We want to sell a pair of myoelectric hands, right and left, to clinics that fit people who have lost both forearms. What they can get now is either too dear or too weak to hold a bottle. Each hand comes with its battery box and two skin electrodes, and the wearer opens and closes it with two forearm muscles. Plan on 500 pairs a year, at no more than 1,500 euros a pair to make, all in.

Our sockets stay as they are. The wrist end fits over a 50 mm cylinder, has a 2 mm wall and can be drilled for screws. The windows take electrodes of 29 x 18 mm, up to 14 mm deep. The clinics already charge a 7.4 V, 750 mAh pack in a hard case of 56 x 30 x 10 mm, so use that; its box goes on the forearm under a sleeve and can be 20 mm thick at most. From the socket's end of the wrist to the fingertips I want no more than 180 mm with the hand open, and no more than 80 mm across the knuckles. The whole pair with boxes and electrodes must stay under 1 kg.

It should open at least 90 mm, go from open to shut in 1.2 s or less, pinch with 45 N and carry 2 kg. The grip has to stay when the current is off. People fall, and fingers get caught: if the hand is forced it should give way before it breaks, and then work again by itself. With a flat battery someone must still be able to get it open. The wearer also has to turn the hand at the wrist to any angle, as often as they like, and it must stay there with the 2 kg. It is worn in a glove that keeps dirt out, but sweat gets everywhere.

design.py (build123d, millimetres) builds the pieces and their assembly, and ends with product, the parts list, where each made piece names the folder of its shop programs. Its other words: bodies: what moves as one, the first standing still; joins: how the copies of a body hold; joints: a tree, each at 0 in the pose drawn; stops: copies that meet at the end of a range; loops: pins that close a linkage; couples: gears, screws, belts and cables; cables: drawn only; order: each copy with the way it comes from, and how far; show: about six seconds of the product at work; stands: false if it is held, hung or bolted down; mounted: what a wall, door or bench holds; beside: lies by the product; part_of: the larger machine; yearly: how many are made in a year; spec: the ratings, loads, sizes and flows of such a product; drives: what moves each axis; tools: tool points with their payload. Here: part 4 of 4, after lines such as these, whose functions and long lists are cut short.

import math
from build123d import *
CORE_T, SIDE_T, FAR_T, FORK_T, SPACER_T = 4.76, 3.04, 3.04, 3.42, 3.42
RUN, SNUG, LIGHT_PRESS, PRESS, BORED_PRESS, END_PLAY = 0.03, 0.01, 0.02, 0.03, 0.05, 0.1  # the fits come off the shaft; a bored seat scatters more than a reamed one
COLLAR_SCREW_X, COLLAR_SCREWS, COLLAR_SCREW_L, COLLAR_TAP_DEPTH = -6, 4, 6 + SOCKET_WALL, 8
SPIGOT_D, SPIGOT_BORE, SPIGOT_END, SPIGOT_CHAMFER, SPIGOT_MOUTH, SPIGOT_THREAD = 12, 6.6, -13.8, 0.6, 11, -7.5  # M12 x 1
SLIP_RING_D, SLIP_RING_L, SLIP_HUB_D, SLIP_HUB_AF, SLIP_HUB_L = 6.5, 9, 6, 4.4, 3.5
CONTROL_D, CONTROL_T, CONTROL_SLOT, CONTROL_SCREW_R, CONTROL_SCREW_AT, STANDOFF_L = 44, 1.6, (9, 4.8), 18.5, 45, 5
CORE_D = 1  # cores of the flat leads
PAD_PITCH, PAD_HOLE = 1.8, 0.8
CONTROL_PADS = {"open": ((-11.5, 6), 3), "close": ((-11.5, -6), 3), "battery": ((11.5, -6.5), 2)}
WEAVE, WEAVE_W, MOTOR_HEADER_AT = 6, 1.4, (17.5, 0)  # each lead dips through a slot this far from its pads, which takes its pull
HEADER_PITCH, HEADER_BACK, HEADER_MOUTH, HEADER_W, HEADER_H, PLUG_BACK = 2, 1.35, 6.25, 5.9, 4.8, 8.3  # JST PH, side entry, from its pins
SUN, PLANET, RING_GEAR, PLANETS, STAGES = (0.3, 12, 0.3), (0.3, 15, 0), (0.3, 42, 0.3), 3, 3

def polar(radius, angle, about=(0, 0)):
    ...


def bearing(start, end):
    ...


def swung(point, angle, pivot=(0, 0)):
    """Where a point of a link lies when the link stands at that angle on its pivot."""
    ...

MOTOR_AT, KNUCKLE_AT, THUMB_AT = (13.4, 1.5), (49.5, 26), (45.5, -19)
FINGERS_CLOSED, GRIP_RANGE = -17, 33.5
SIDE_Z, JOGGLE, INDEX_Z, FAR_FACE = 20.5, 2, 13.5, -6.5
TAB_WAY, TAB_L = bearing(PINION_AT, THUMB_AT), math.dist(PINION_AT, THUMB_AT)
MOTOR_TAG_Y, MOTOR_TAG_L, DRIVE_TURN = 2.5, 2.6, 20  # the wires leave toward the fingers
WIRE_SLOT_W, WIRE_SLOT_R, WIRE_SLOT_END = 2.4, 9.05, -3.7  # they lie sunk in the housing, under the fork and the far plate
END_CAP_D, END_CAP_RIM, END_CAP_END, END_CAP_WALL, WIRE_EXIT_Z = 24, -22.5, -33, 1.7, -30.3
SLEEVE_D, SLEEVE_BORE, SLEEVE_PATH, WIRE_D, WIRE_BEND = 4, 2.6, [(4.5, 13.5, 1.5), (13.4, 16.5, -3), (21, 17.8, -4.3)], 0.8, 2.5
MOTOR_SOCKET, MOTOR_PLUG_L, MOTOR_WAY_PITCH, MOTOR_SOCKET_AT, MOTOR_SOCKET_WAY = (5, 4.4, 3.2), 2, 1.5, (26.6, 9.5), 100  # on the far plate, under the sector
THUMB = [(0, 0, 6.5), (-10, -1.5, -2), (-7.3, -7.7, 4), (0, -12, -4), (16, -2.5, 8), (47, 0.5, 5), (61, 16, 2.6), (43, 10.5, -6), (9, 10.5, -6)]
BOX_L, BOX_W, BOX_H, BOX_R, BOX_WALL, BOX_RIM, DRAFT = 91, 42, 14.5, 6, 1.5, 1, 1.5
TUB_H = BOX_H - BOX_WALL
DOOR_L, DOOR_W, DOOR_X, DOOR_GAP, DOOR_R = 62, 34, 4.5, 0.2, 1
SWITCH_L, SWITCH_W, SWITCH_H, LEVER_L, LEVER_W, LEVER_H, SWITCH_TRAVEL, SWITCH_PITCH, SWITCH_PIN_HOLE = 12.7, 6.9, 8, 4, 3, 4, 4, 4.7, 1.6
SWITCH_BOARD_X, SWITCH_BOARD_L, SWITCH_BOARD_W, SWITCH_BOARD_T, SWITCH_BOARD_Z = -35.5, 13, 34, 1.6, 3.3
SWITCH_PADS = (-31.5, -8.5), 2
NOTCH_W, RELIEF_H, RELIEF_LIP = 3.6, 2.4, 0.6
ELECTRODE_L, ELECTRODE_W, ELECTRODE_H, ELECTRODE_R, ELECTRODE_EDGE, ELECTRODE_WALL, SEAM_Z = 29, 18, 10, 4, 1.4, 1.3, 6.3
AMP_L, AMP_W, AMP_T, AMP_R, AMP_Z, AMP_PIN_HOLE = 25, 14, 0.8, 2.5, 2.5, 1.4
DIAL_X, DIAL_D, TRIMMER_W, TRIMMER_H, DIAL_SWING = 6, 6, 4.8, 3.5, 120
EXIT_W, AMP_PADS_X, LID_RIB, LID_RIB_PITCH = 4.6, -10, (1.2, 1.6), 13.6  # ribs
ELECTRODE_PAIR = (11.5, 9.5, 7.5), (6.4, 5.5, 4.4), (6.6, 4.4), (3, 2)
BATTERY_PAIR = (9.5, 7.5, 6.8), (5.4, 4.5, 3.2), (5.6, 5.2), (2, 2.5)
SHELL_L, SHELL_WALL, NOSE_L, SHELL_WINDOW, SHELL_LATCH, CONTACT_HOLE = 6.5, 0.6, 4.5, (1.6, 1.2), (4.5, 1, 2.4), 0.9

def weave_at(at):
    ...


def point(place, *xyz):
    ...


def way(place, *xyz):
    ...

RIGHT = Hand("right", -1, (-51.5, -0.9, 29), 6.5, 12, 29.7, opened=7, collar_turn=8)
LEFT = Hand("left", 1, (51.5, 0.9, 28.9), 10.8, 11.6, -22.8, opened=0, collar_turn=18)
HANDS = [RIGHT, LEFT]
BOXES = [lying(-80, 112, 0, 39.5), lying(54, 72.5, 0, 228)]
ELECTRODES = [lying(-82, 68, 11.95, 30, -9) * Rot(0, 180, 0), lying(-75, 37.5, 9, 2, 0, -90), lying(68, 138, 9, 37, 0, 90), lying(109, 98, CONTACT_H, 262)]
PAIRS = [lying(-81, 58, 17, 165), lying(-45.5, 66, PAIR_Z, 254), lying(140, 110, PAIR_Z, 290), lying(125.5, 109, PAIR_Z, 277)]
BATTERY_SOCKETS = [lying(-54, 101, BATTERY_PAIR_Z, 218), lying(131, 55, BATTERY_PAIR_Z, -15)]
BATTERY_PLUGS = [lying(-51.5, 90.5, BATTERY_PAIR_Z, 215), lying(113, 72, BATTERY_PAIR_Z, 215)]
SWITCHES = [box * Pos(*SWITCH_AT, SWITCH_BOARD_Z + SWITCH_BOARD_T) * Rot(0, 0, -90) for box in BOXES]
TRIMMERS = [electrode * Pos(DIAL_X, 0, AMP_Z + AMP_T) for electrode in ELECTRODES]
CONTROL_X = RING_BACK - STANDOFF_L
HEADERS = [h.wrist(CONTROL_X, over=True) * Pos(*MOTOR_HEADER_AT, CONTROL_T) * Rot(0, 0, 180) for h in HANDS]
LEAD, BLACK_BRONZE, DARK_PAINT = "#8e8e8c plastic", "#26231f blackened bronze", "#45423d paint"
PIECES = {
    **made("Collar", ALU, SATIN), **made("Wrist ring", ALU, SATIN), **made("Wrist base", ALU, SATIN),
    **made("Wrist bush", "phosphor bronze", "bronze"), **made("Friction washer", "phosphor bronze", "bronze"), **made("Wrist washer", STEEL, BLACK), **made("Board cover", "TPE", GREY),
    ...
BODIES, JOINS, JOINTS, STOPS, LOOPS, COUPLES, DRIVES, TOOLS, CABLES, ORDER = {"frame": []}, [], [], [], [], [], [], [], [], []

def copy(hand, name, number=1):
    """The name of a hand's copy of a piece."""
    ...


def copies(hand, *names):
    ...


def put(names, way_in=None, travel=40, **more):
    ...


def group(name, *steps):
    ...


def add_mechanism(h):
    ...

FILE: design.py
def add_hand_order(h):
    one, all_of, its = (lambda name, number=1: copy(h, name, number)), (lambda *names: copies(h, *names)), (lambda word: f"{h.name} {word}")
    radial, ulnar, distal, rear = h.way(0, 0, 1), h.way(0, 0, -1), h.way(1, 0, 0), h.way(-1, 0, 0)
    on_finger = lambda *xy: h.way(*swung(xy, h.fingers), 0)
    built = lambda name, way_in=None, travel=60: put("@" + its(name), way_in, travel)
    covered = lambda digit: [put(one(f"{digit} core")), put(one(f"{digit} cover"), in_place="poured")]  # pressed round the core in its mould
    follower = lambda digit, plate, k: group(its(digit.lower() + " finger"), *covered(digit), put(one(plate), radial, 10), put([one("Rivet", 2 * k - 1), one("Rivet", 2 * k)], radial, 15))
    heading = lambda angle: h.way(*polar(1, angle), 0)
    pins, planets = ([all_of(name)[stage * PLANETS:(stage + 1) * PLANETS] for stage in range(STAGES)] for name in ("Planet pin", "Planet"))
    ORDER.extend([
        # Grease keeps the planets on their pins.
        *[group(its(f"stage {stage + 1}"), put(carrier), *[put(sun, radial, 10) for sun in all_of("Sun")[stage:stage + 1]], put(pins[stage], ulnar, 10), put(planets[stage], ulnar, 10))
          for stage, carrier in enumerate(all_of("Carrier", "Gearhead output"))],
        # The lock is laid in the open drum, and the gearhead is stacked on it. The cap is pushed down on the spring and screwed home.
        group(its("drive"), put(one("Drive housing")), put(one("Lock drum"), radial, 30), put(all_of("Motor case", "Motor rotor"), ulnar, 30), put(all_of("Motor screw"), radial, 30),
              put(one("Lock driver"), radial, 30), put(one("Lock follower"), radial, 30), put(all_of("Lock roller"), radial, 30), put(one("Gearhead plate"), radial, 30),
              put(one("Gearhead input"), radial, 30), put(one("Ring gear"), radial, 30), *[built(f"stage {stage + 1}", radial, 30) for stage in range(STAGES)],
              put(one("Clutch spring"), radial, 30), put(one("Gearhead cap"), radial, 20), put(one("Motor pinion"), radial, 15)),
        group(its("far side"), put(one("Far plate")), put([one("Far bush"), one("Stop dowel"), one("Gear bush", 3)], radial, 10), put(one("Stop plate"), radial, 10),
              built("drive", radial), put(one("Fork plate"), heading(DRIVE_TURN), 40), put([one("Far screw", 3), one("Far screw", 4)], radial, 15),
              put(one("Stop screw"), ulnar, 10), put(one("Stop nut"), radial, 10), put(one("End cap"), ulnar, 15), put(one("Motor socket"), radial, 30)),
        # The slip ring comes with its sleeve and plugs, which pass through the spigot.
        group(its("palm"), put(one("Wrist base")), put(all_of("Side dowel"), radial, 10), put(all_of("Slip ring stator", "Slip ring rotor"), rear, 15), built("far side", distal),
              put(all_of("Far dowel"), ulnar, 30), put([one("Far screw", 1), one("Far screw", 2)], radial, 15), put(one("Motor plug"), heading(MOTOR_SOCKET_WAY), 15), put(one("Wire sleeve"), h.way(0, 1, 0), 20)),
        group(its("index finger"), *covered("Index"), put(one("Link pin"), ulnar, 15), put(one("Link washer"), radial, 10), put(one("Link screw"), radial, 15)),
        group(its("middle finger"), *covered("Middle")), follower("Ring", "Notched plate", 1), follower("Little", "Root plate", 2),
        group(its("thumb"), *covered("Thumb"), put(one("Thumb hub"), ulnar, 15), put(one("Tail pin"), radial, 15)),
        group(its("block"), put(one("Knuckle block")), put(one("Block dowel"), radial, 10), put(one("Knuckle spacer"), radial, 10)),
        group(its("followers"), put(one("Finger spacer")), built("ring finger", radial, 15), built("little finger", ulnar, 15)),
        group(its("wheel"), put(one("Pinion shaft")), put(one("Gear wheel"), radial, 20)),
        # The side plate lies on its outer face with both pivots standing up. Each layer goes down over them, and the link nut is tightened with the shaft in the bores.
        group(its("near side"), put(one("Side plate")), put(one("Knuckle bush"), ulnar, 10), put([one("Gear bush", 1), one("Gear bush", 2)], ulnar, 10), put(one("Knuckle shaft"), radial, 70),
              put(one("Thumb pin"), radial, 30), built("wheel", ulnar, 10), put(one("Knuckle shim"), ulnar, 65), built("index finger", ulnar, 65), built("thumb", ulnar, 40), put(one("Coupler"), ulnar),
              put(one("Tail clip"), heading(bearing(THUMB_AT, h.tail)), 12), built("block", ulnar), put(one("Knuckle pin"), on_finger(0, 1), 15), put(one("Sector"), ulnar, 50),
              built("middle finger", ulnar), put(one("Thrust washer"), ulnar, 15), put(one("Link nut"), ulnar, 15)),
        group(its("bearing"), put(one("Wrist ring")), put(one("Wrist bush"), rear, 15)),
        group(its("controller"), put(one("Controller board")), put(one("Board header"), rear, 10)),
        group(its("hand"), built("near side"), built("palm", ulnar, 70), put(all_of("Side screw"), radial, 15), put(one("Thumb clip"), heading(TAB_WAY), 15),
              put(one("Key washer"), ulnar), *[put(spring, ulnar) for spring in all_of("Disc spring")], put(one("Hex spacer"), ulnar), built("followers", ulnar),
              put(one("Cam washer"), ulnar, 10), put(one("End washer"), ulnar, 10), put(one("End screw"), ulnar, 10),
              put(one("Friction washer"), rear, 20), built("bearing", rear, 20), put(one("Wrist washer"), rear, 15), put(one("Wrist spring"), rear, 15), put(one("Wrist nut"), rear, 15),
              put(all_of("Board spacer"), rear, 10), built("controller", rear, 15), put(all_of("Board screw"), rear, 15), put(one("Board plug"), way(HEADERS[HANDS.index(h)], 1, 0, 0), 6),
              put(one("Collar"), rear, 30), *[put(one("Collar screw", k + 1), way(h.wrist(), *polar(1, k * 360 / COLLAR_SCREWS), 0), 10) for k in range(COLLAR_SCREWS)],
              put(one("Board cover"), rear, 10), put(all_of("Pivot cap"), radial, 10), put(one("Gear guard"), on_finger(0.6, 0.8), 20)),
        built("hand", [0, 0, 1] if h is LEFT else None, 120)])


def add_battery_box(number):
    box, one, up = BOXES[number - 1], (lambda name: f"{name}-{number}"), [0, 0, 1]
    name = f"{HANDS[number - 1].name} switch"
    BODIES[name] = [one("Switch lever")]
    JOINTS.append({"name": name, "type": "slide", "on": "frame", "moves": name, "at": point(SWITCHES[number - 1], 0, 0, SWITCH_H), "axis": way(box, 0, -1, 0), "range": [0, SWITCH_TRAVEL],
                   "holds_by": [one("Switch body"), one("Switch lever")]})
    contacts = [f"Battery contact-{2 * number - k}" for k in range(2)]
    JOINS.extend([[one("Battery face"), one("Battery tub"), "glue"], [one("Battery door"), one("Battery face"), "snap"], *[[part, one("Switch board"), "solder"] for part in (one("Switch body"), *contacts)]])
    swing = {"at": point(box, DOOR_X - DOOR_L / 2, 0, TUB_H), "axis": way(box, 0, -1, 0), "angle": 12}
    # The contacts are soldered in a jig with the tub's slots, so that the board is varnished all over before it goes in.
    ORDER.extend([group(name + " board", put(one("Switch board")), put([one("Switch body"), one("Switch lever")], up, 10), put(contacts, up, 15)),
                  group(name + " box", put(one("Battery tub")), put(f"@{name} board", up, 20), put(one("Box relief"), up, 10), put(one("Battery face"), up, 20),
                        put(one("Battery pack"), up, 20), put(one("Battery door"), way(box, 1, 0, 0.21), 20, turn=swing)),
                  put(f"@{name} box", way(box, -0.3, 0, 1) if number == 2 else up, 80)])


def add_electrode(number):
    electrode, one, name = ELECTRODES[number - 1], (lambda name: f"{name}-{number}"), f"electrode {number}"
    back, skin = way(electrode, 0, 0, 1), way(electrode, 0, 0, -1)
    contacts, stubs = [f"Skin contact-{3 * number - k}" for k in range(3)], [f"Suspension stub-{2 * number - k}" for k in range(2)]
    BODIES[f"dial {number}"] = [one("Gain dial")]
    JOINTS.append({"name": f"gain {number}", "type": "hinge", "on": "frame", "moves": f"dial {number}", "at": point(TRIMMERS[number - 1], 0, 0, TRIMMER_H), "axis": back,
                   "range": [-DIAL_SWING, DIAL_SWING], "holds_by": [one("Trimmer body"), one("Gain dial")]})
    JOINS.extend([[one("Electrode lid"), one("Electrode case"), "glue"], [one("Trimmer body"), one("Electrode board"), "solder"], [one("Electrode relief"), one("Electrode lid"), "snap"],
                  [one("Electrode plug"), one("Electrode socket"), "press"],  # plugged in, held by its contacts' friction
                  *[[contact, one("Electrode case"), "glue"] for contact in contacts], *[[contact, one("Electrode board"), "solder"] for contact in contacts]])  # the pins come tinned and washed, and take rosin
    # The lead is soldered to the bare board, with lid and grommet threaded on it. The lid slides down once the contacts are soldered, and a drop of adhesive seals and holds the lead.
    ORDER.extend([group(name + " board", put(one("Electrode board")), put([one("Trimmer body"), one("Gain dial")], back, 10)),
                  group(name + " lid", put(one("Electrode lid")), put(one("Electrode relief"), back, 10)),
                  group(name, put(one("Electrode case")), put(contacts, skin, 10), put(f"@{name} board", back, 15), put(stubs, back, 10), put(one("Dial seal"), back, 10), put(f"@{name} lid", back, 15)),
                  put("@" + name, [0, 0, 1], 80),
                  group(name + " connector", put(one("Electrode socket")), put(one("Electrode plug"), way(PAIRS[number - 1], 1, 0, 0), 15))])


def stop_at(place, at, heading=None, pitch=None, body="frame"):
    """A station of a lead in a piece's frame; its cores lie side by side along that frame's Y."""
    return {"body": body, "at": Vector(point(place, *at)), "heading": heading and Vector(way(place, *heading)).normalized(), "across": Vector(way(place, 0, 1, 0)), "pitch": pitch}


def free(*points, body="frame"):
    return [{"body": body, "at": Vector(at), "heading": None, "across": None, "pitch": None} for at in points]


def backward(stations):
    return [{**station, "heading": station["heading"] and -station["heading"]} for station in reversed(stations)]


def add_lead(stations, finishes, d=CORE_D):
    """One cable for each core of a flat lead; between two held stations the lead twists evenly."""
    places = [station["at"] for station in stations]
    chords = [(b - a).normalized() for a, b in zip(places, places[1:])]
    headings = [station["heading"] or (chords[max(k - 1, 0)] + chords[min(k, len(chords) - 1)]).normalized() for k, station in enumerate(stations)]
    square = lambda vector, heading: (vector - heading * vector.dot(heading)).normalized()
    across, held = [square(stations[0]["across"], headings[0])], 0
    for k in range(1, len(stations)):
        between = (headings[k - 1] + headings[k]).normalized()
        across.append(square(square(across[-1], between), headings[k]))
        if stations[k]["across"]:
            wanted = square(stations[k]["across"], headings[k])
            twist = (math.degrees(math.atan2(across[k].cross(wanted).dot(headings[k]), across[k].dot(wanted))) + 90) % 180 - 90
            for j in range(held + 1, k + 1):
                across[j] = across[j].rotate(Axis((0, 0, 0), headings[j]), twist * (j - held) / (k - held))
            held = k
    for core, finish in enumerate(finishes):
        aside = core - (len(finishes) - 1) / 2
        CABLES.append({"d": d, "finish": finish, "through": [[station["body"], [round(v, 2) for v in station["at"] + side * aside * (station["pitch"] or d + 0.05)], [round(v, 3) for v in heading]]
                                                             for station, side, heading in zip(stations, across, headings)]})


def from_controller(hand, name, rise=8):
    board, (at, _) = hand.wrist(CONTROL_X, over=True), CONTROL_PADS[name]
    slot, outward = weave_at(at), math.copysign(1, at[0])
    return [stop_at(board, (*at, 0), (0, 0, -1), PAD_PITCH), stop_at(board, ((at[0] + slot[0]) / 2, at[1], -WEAVE / 2), (outward, 0, 0)),
            stop_at(board, (*slot, 0), (0, 0, 1)), stop_at(board, (*slot, CONTROL_T + rise), (0, 0, 1))]


def from_boot(place, pair=ELECTRODE_PAIR):
    (grip_l, *_), (_, boot_l, _), *_ = pair
    return [stop_at(place, (-grip_l, 0, 0), (-1, 0, 0)), stop_at(place, (-grip_l - boot_l - 0.5, 0, 0), (-1, 0, 0))]


def from_electrode(place, bent=False):
    stations = [stop_at(place, (AMP_PADS_X, 0, AMP_Z + AMP_T), (0, 0, 1), PAD_PITCH), *[stop_at(place, (AMP_PADS_X, 0, z), (0, 0, 1)) for z in (ELECTRODE_H - 2.2, ELECTRODE_H + 0.4)]]
    return stations + [stop_at(place, (AMP_PADS_X - 3, 0, ELECTRODE_H + 3.4), (-1, 0, 0))] * bent


def from_box(place):
    (x, y), top = SWITCH_PADS[0], TUB_H - RELIEF_H / 2
    return [stop_at(place, (x, y, SWITCH_BOARD_Z + SWITCH_BOARD_T), (0, 0, 1), PAD_PITCH), stop_at(place, (x, y, top - 5), (0, 0, 1)),
            stop_at(place, (x - 5, y, top), (-1, 0, 0)), stop_at(place, (-BOX_L / 2 - 0.5, y, top), (-1, 0, 0))]


def add_motor_wires(h):
    """From the motor's tags along the housing's slot to their socket; from its plug through the sleeve to the slip ring; and from that to the board."""
    palm, socket, colours = f"{h.name} palm", h.motor_socket(), ["red plastic", "black plastic"]
    at_motor = lambda x, z, heading, pitch=None: stop_at(h.drive(), (x, 0, z), heading, pitch, palm)
    at_socket = lambda x: stop_at(socket, (x, 0, 0), (1, 0, 0), MOTOR_WAY_PITCH, palm)
    lane, rise, arc = WIRE_SLOT_R + WIRE_D / 2 + RUN, FAR_FACE - WIRE_D / 2, Edge.make_three_point_arc(*[h.point(*p) for p in SLEEVE_PATH[::-1]])
    board = h.wrist(CONTROL_X, over=True)
    hub, header = CONTROL_X - SPIGOT_END + SLIP_HUB_L, HEADERS[HANDS.index(h)]
    add_lead([at_motor(-MOTOR_TAG_Y, WIRE_EXIT_Z, (1, 0, 0), 2 * MOTOR_TAG_Y), at_motor(lane - WIRE_BEND, WIRE_EXIT_Z, (1, 0, 0)), at_motor(lane, WIRE_EXIT_Z + WIRE_BEND, (0, 0, 1)),
              at_motor(lane, rise, (0, 0, 1)), at_motor(lane + WIRE_BEND, rise + WIRE_BEND, (1, 0, 0)), at_socket(0)], colours, WIRE_D)
    add_lead([at_socket(MOTOR_SOCKET[0] + MOTOR_PLUG_L), *[{**free(arc @ (k / 4), body=palm)[0], "heading": arc % (k / 4)} for k in range(5)],
              *free(*[h.point(*p) for p in ((2.6, 10.6, 3.4), (2, 6.8, 3.6), (0.6, 2.8, 1.8))], body=palm), stop_at(h.wrist(SPIGOT_END), (0, 0, SLIP_RING_L), (0, 0, -1), body=palm)], colours, WIRE_D)
    add_lead([stop_at(board, (0, 0, hub), (0, 0, 1)), stop_at(board, (WIRE_BEND, 0, hub + WIRE_BEND), (1, 0, 0)), stop_at(header, (PLUG_BACK, 0, HEADER_H / 2), (-1, 0, 0), HEADER_PITCH)], colours, WIRE_D)


# Electrics of each hand:
#   7.4 V, 2.8 A at most: battery pack (protection and thermistor inside) - two spring contacts - switch board (resettable 2 A fuse, 3 A slide switch, lamp) - two-core lead and plug - controller board.
#     The switch is in the plus core and cuts the drive. The pack lifts out from under the door, and is charged in its charger's base.
#   5 V, 20 mA: regulator on the controller board, for its microcontroller and both electrodes.
#   Motor, 1.7 A at the limit: H-bridge of four MOSFETs (6 A) on the controller board - resettable fuse of 0.75 A - 2 A plug - 2 A slip ring in the wrist -
#     two wires through the sleeve - 2 A plug on the far plate. The current tells the ends of travel, and a stall is cut after 0.3 s, or by the fuse within seconds; the brake is the roller lock.
#   Electrodes: 5 V, ground and signal, each on a three-core lead and plug to an analogue input.
SOCKETS, PLUGS = [pair * Pos(-SHELL_L, 0, 0) for pair in PAIRS], [pair * Rot(0, 0, 180) * Pos(-SHELL_L, 0, 0) for pair in PAIRS]
LEADS = [
    (3, from_electrode(ELECTRODES[0], bent=True), [(-62, 76, 1.5), (-57, 70, 4), (-52, 64, 9), (-44, 61, 10), (-37, 66, 5), (-31, 74, 2), (-21, 78, 2),
                                                   (-10, 73, 2), (-1, 55, 2), (-1, 43, 2), (-9, 36, 2), (-23, 41, 2), (-35, 43, 4), (-48, 46, 11)], from_boot(SOCKETS[0])),
    (3, from_controller(RIGHT, "open"), [(-51, 32, 38), (-64, 35, 32), (-84, 35, 22), (-102, 39, 12), (-117, 47, 7), (-123, 56, 8), (-121, 65, 12), (-113, 67, 16)], from_boot(PLUGS[0])),
    (3, from_electrode(ELECTRODES[1]), [(-86, 52, 15), (-88, 54, 22), (-86, 67, 22), (-82, 79, 20), (-77, 93, 19), (-68, 106, 18), (-56, 116, 17), (-44, 120, 16), (-34, 117, 13), (-30, 108, 10),
                                        (-33, 100, 6)], from_boot(SOCKETS[1])),
    (3, from_controller(RIGHT, "close"), [(-43, 31, 22), (-51, 31, 13), (-54, 35, 5)], from_boot(PLUGS[1])),
    (2, from_controller(RIGHT, "battery"), [(-58, 27, 10), (-42, 41, 18), (-30, 53, 13), (-20, 65, 9), (-14, 82, 8), (-14, 99, 8), (-21, 112, 7), (-31, 116, 4)], from_boot(BATTERY_SOCKETS[0], BATTERY_PAIR)),
    (2, from_box(BOXES[0]), [(-118, 76, 10), (-127, 83, 8), (-131, 95, 8), (-129, 108, 10), (-119, 122, 14), (-100, 130, 17), (-80, 132, 17), (-61, 133, 17), (-43, 135, 17), (-32, 130, 16),
                             (-25, 125, 10), (-17, 128, 3), (-7, 126, 2), (-2, 116, 2), (-6, 96, 2), (-13, 86, 3), (-21, 86, 4), (-24, 95, 3), (-26, 103, 2), (-32, 104, 3)], from_boot(BATTERY_PLUGS[0], BATTERY_PAIR)),
    (3, from_electrode(ELECTRODES[2], bent=True), [(58, 122, 12), (57, 113, 17), (58, 99, 17), (51, 85, 17), (39, 69, 17), (25, 57, 17), (14, 49, 17), (5, 49, 13), (3, 61, 6), (7, 77, 2), (18, 90, 2), (37, 108, 2),
                                                   (48, 128, 2), (58, 147, 2), (76, 156, 2), (95, 148, 2), (112, 146, 2), (126, 142, 3)], from_boot(SOCKETS[2])),
    (3, from_controller(LEFT, "open"), [(38, 27, 25), (58, 35, 26), (76, 45, 19), (91, 59, 14), (100, 65, 12), (113, 65, 11), (129, 66, 8), (144, 68, 5), (151, 78, 4)], from_boot(PLUGS[2])),
    (3, from_electrode(ELECTRODES[3]), [(108, 112, 16), (101, 117, 14), (94, 121, 8), (95, 130, 3), (105, 136, 2), (116, 139, 3)], from_boot(SOCKETS[3])),
    (3, from_controller(LEFT, "close"), [(42, 31, 33), (62, 37, 22), (79, 43, 8), (98, 52, 2), (110, 55, 2), (122, 65, 2), (129, 75, 3)], from_boot(PLUGS[3])),
    (2, from_controller(LEFT, "battery"), [(66, 39, 27), (68, 54, 22), (65, 65, 20), (70, 70, 18), (80, 67, 15), (94, 65, 7), (104, 62.5, 4)], from_boot(BATTERY_SOCKETS[1], BATTERY_PAIR)),
    (2, from_box(BOXES[1]), [(86, 121, 11), (97, 125, 13), (110, 122, 12), (121, 113, 12), (129, 102, 11), (136, 94, 9), (135, 87, 5)], from_boot(BATTERY_PLUGS[1], BATTERY_PAIR)),
]
for cores, start, middle, end in LEADS:
    add_lead(start + free(*middle) + backward(end), [LEAD] * cores)
for hand in HANDS:
    add_motor_wires(hand)
    add_mechanism(hand)
    add_hand_order(hand)
for number in range(len(ELECTRODES)):
    add_electrode(number + 1)
ORDER.append(put([f"Battery {half}-{number}" for half in ("plug", "socket") for number in (1, 2)], [0, 0, 1], 60))
for number in range(len(BOXES)):
    add_battery_box(number + 1)
ORDER.extend(put(f"@electrode {number + 1} connector", [0, 0, 1], 60) for number in range(len(PAIRS)))

RIGHT_SHUT, RIGHT_OPEN, PALM_UP, PINCH = -RIGHT.opened, GRIP_RANGE - RIGHT.opened, 145, 45

product = {
    "name": "Myoelectric prosthetic hands, right and left", "yearly": 500, "part_of": "forearm prosthesis",
    "pieces": PIECES, "bodies": BODIES, "joins": JOINS, "joints": JOINTS, "stops": STOPS, "loops": LOOPS, "couples": COUPLES, "drives": DRIVES, "tools": TOOLS,
    "cables": CABLES, "order": ORDER,
    "stands": False, "mounted": ["Collar-1", "Collar-2"],
    "beside": [f"{name}-{k + 1}" for name, count in (("Battery tub", 2), ("Electrode case", 4)) for k in range(count)],
    "show": [{"move": {"right switch": SWITCH_TRAVEL, "left switch": SWITCH_TRAVEL, "right grip": RIGHT_SHUT}, "seconds": 0.4},
             {"move": {"right wrist": PALM_UP, "left wrist": -25}, "seconds": 1},
             {"move": {"right grip": RIGHT_OPEN, "left wrist": -PALM_UP}, "seconds": 1},
             {"move": {"right grip": RIGHT_SHUT, "left grip": GRIP_RANGE}, "seconds": 0.9},
             {"move": {"right grip": RIGHT_OPEN, "left grip": 0}, "seconds": 0.9},
             {"move": {"right grip": RIGHT_SHUT, "left wrist": -25}, "seconds": 1},
             {"move": {"right wrist": 0, "left wrist": 0}, "seconds": 1},
             {"move": {"right grip": 0}, "seconds": 0.3}],
    "spec": {"grams": 830, "volts": 7.4,
             "loads": [{"on": copy(h, "Index cover"), "newtons": PINCH, "at": tool["at"], "way": h.way(*polar(1, h.fingers + 60), 0)} for h, tool in zip(HANDS, TOOLS)]
                      + [{"on": copy(h, "Thumb cover"), "newtons": PINCH, "at": h.point(*swung(THUMB[6][:2], h.thumb, THUMB_AT), INDEX_Z + CORE_T / 2), "way": h.way(*polar(1, h.thumb - 75), 0)} for h in HANDS]},
}
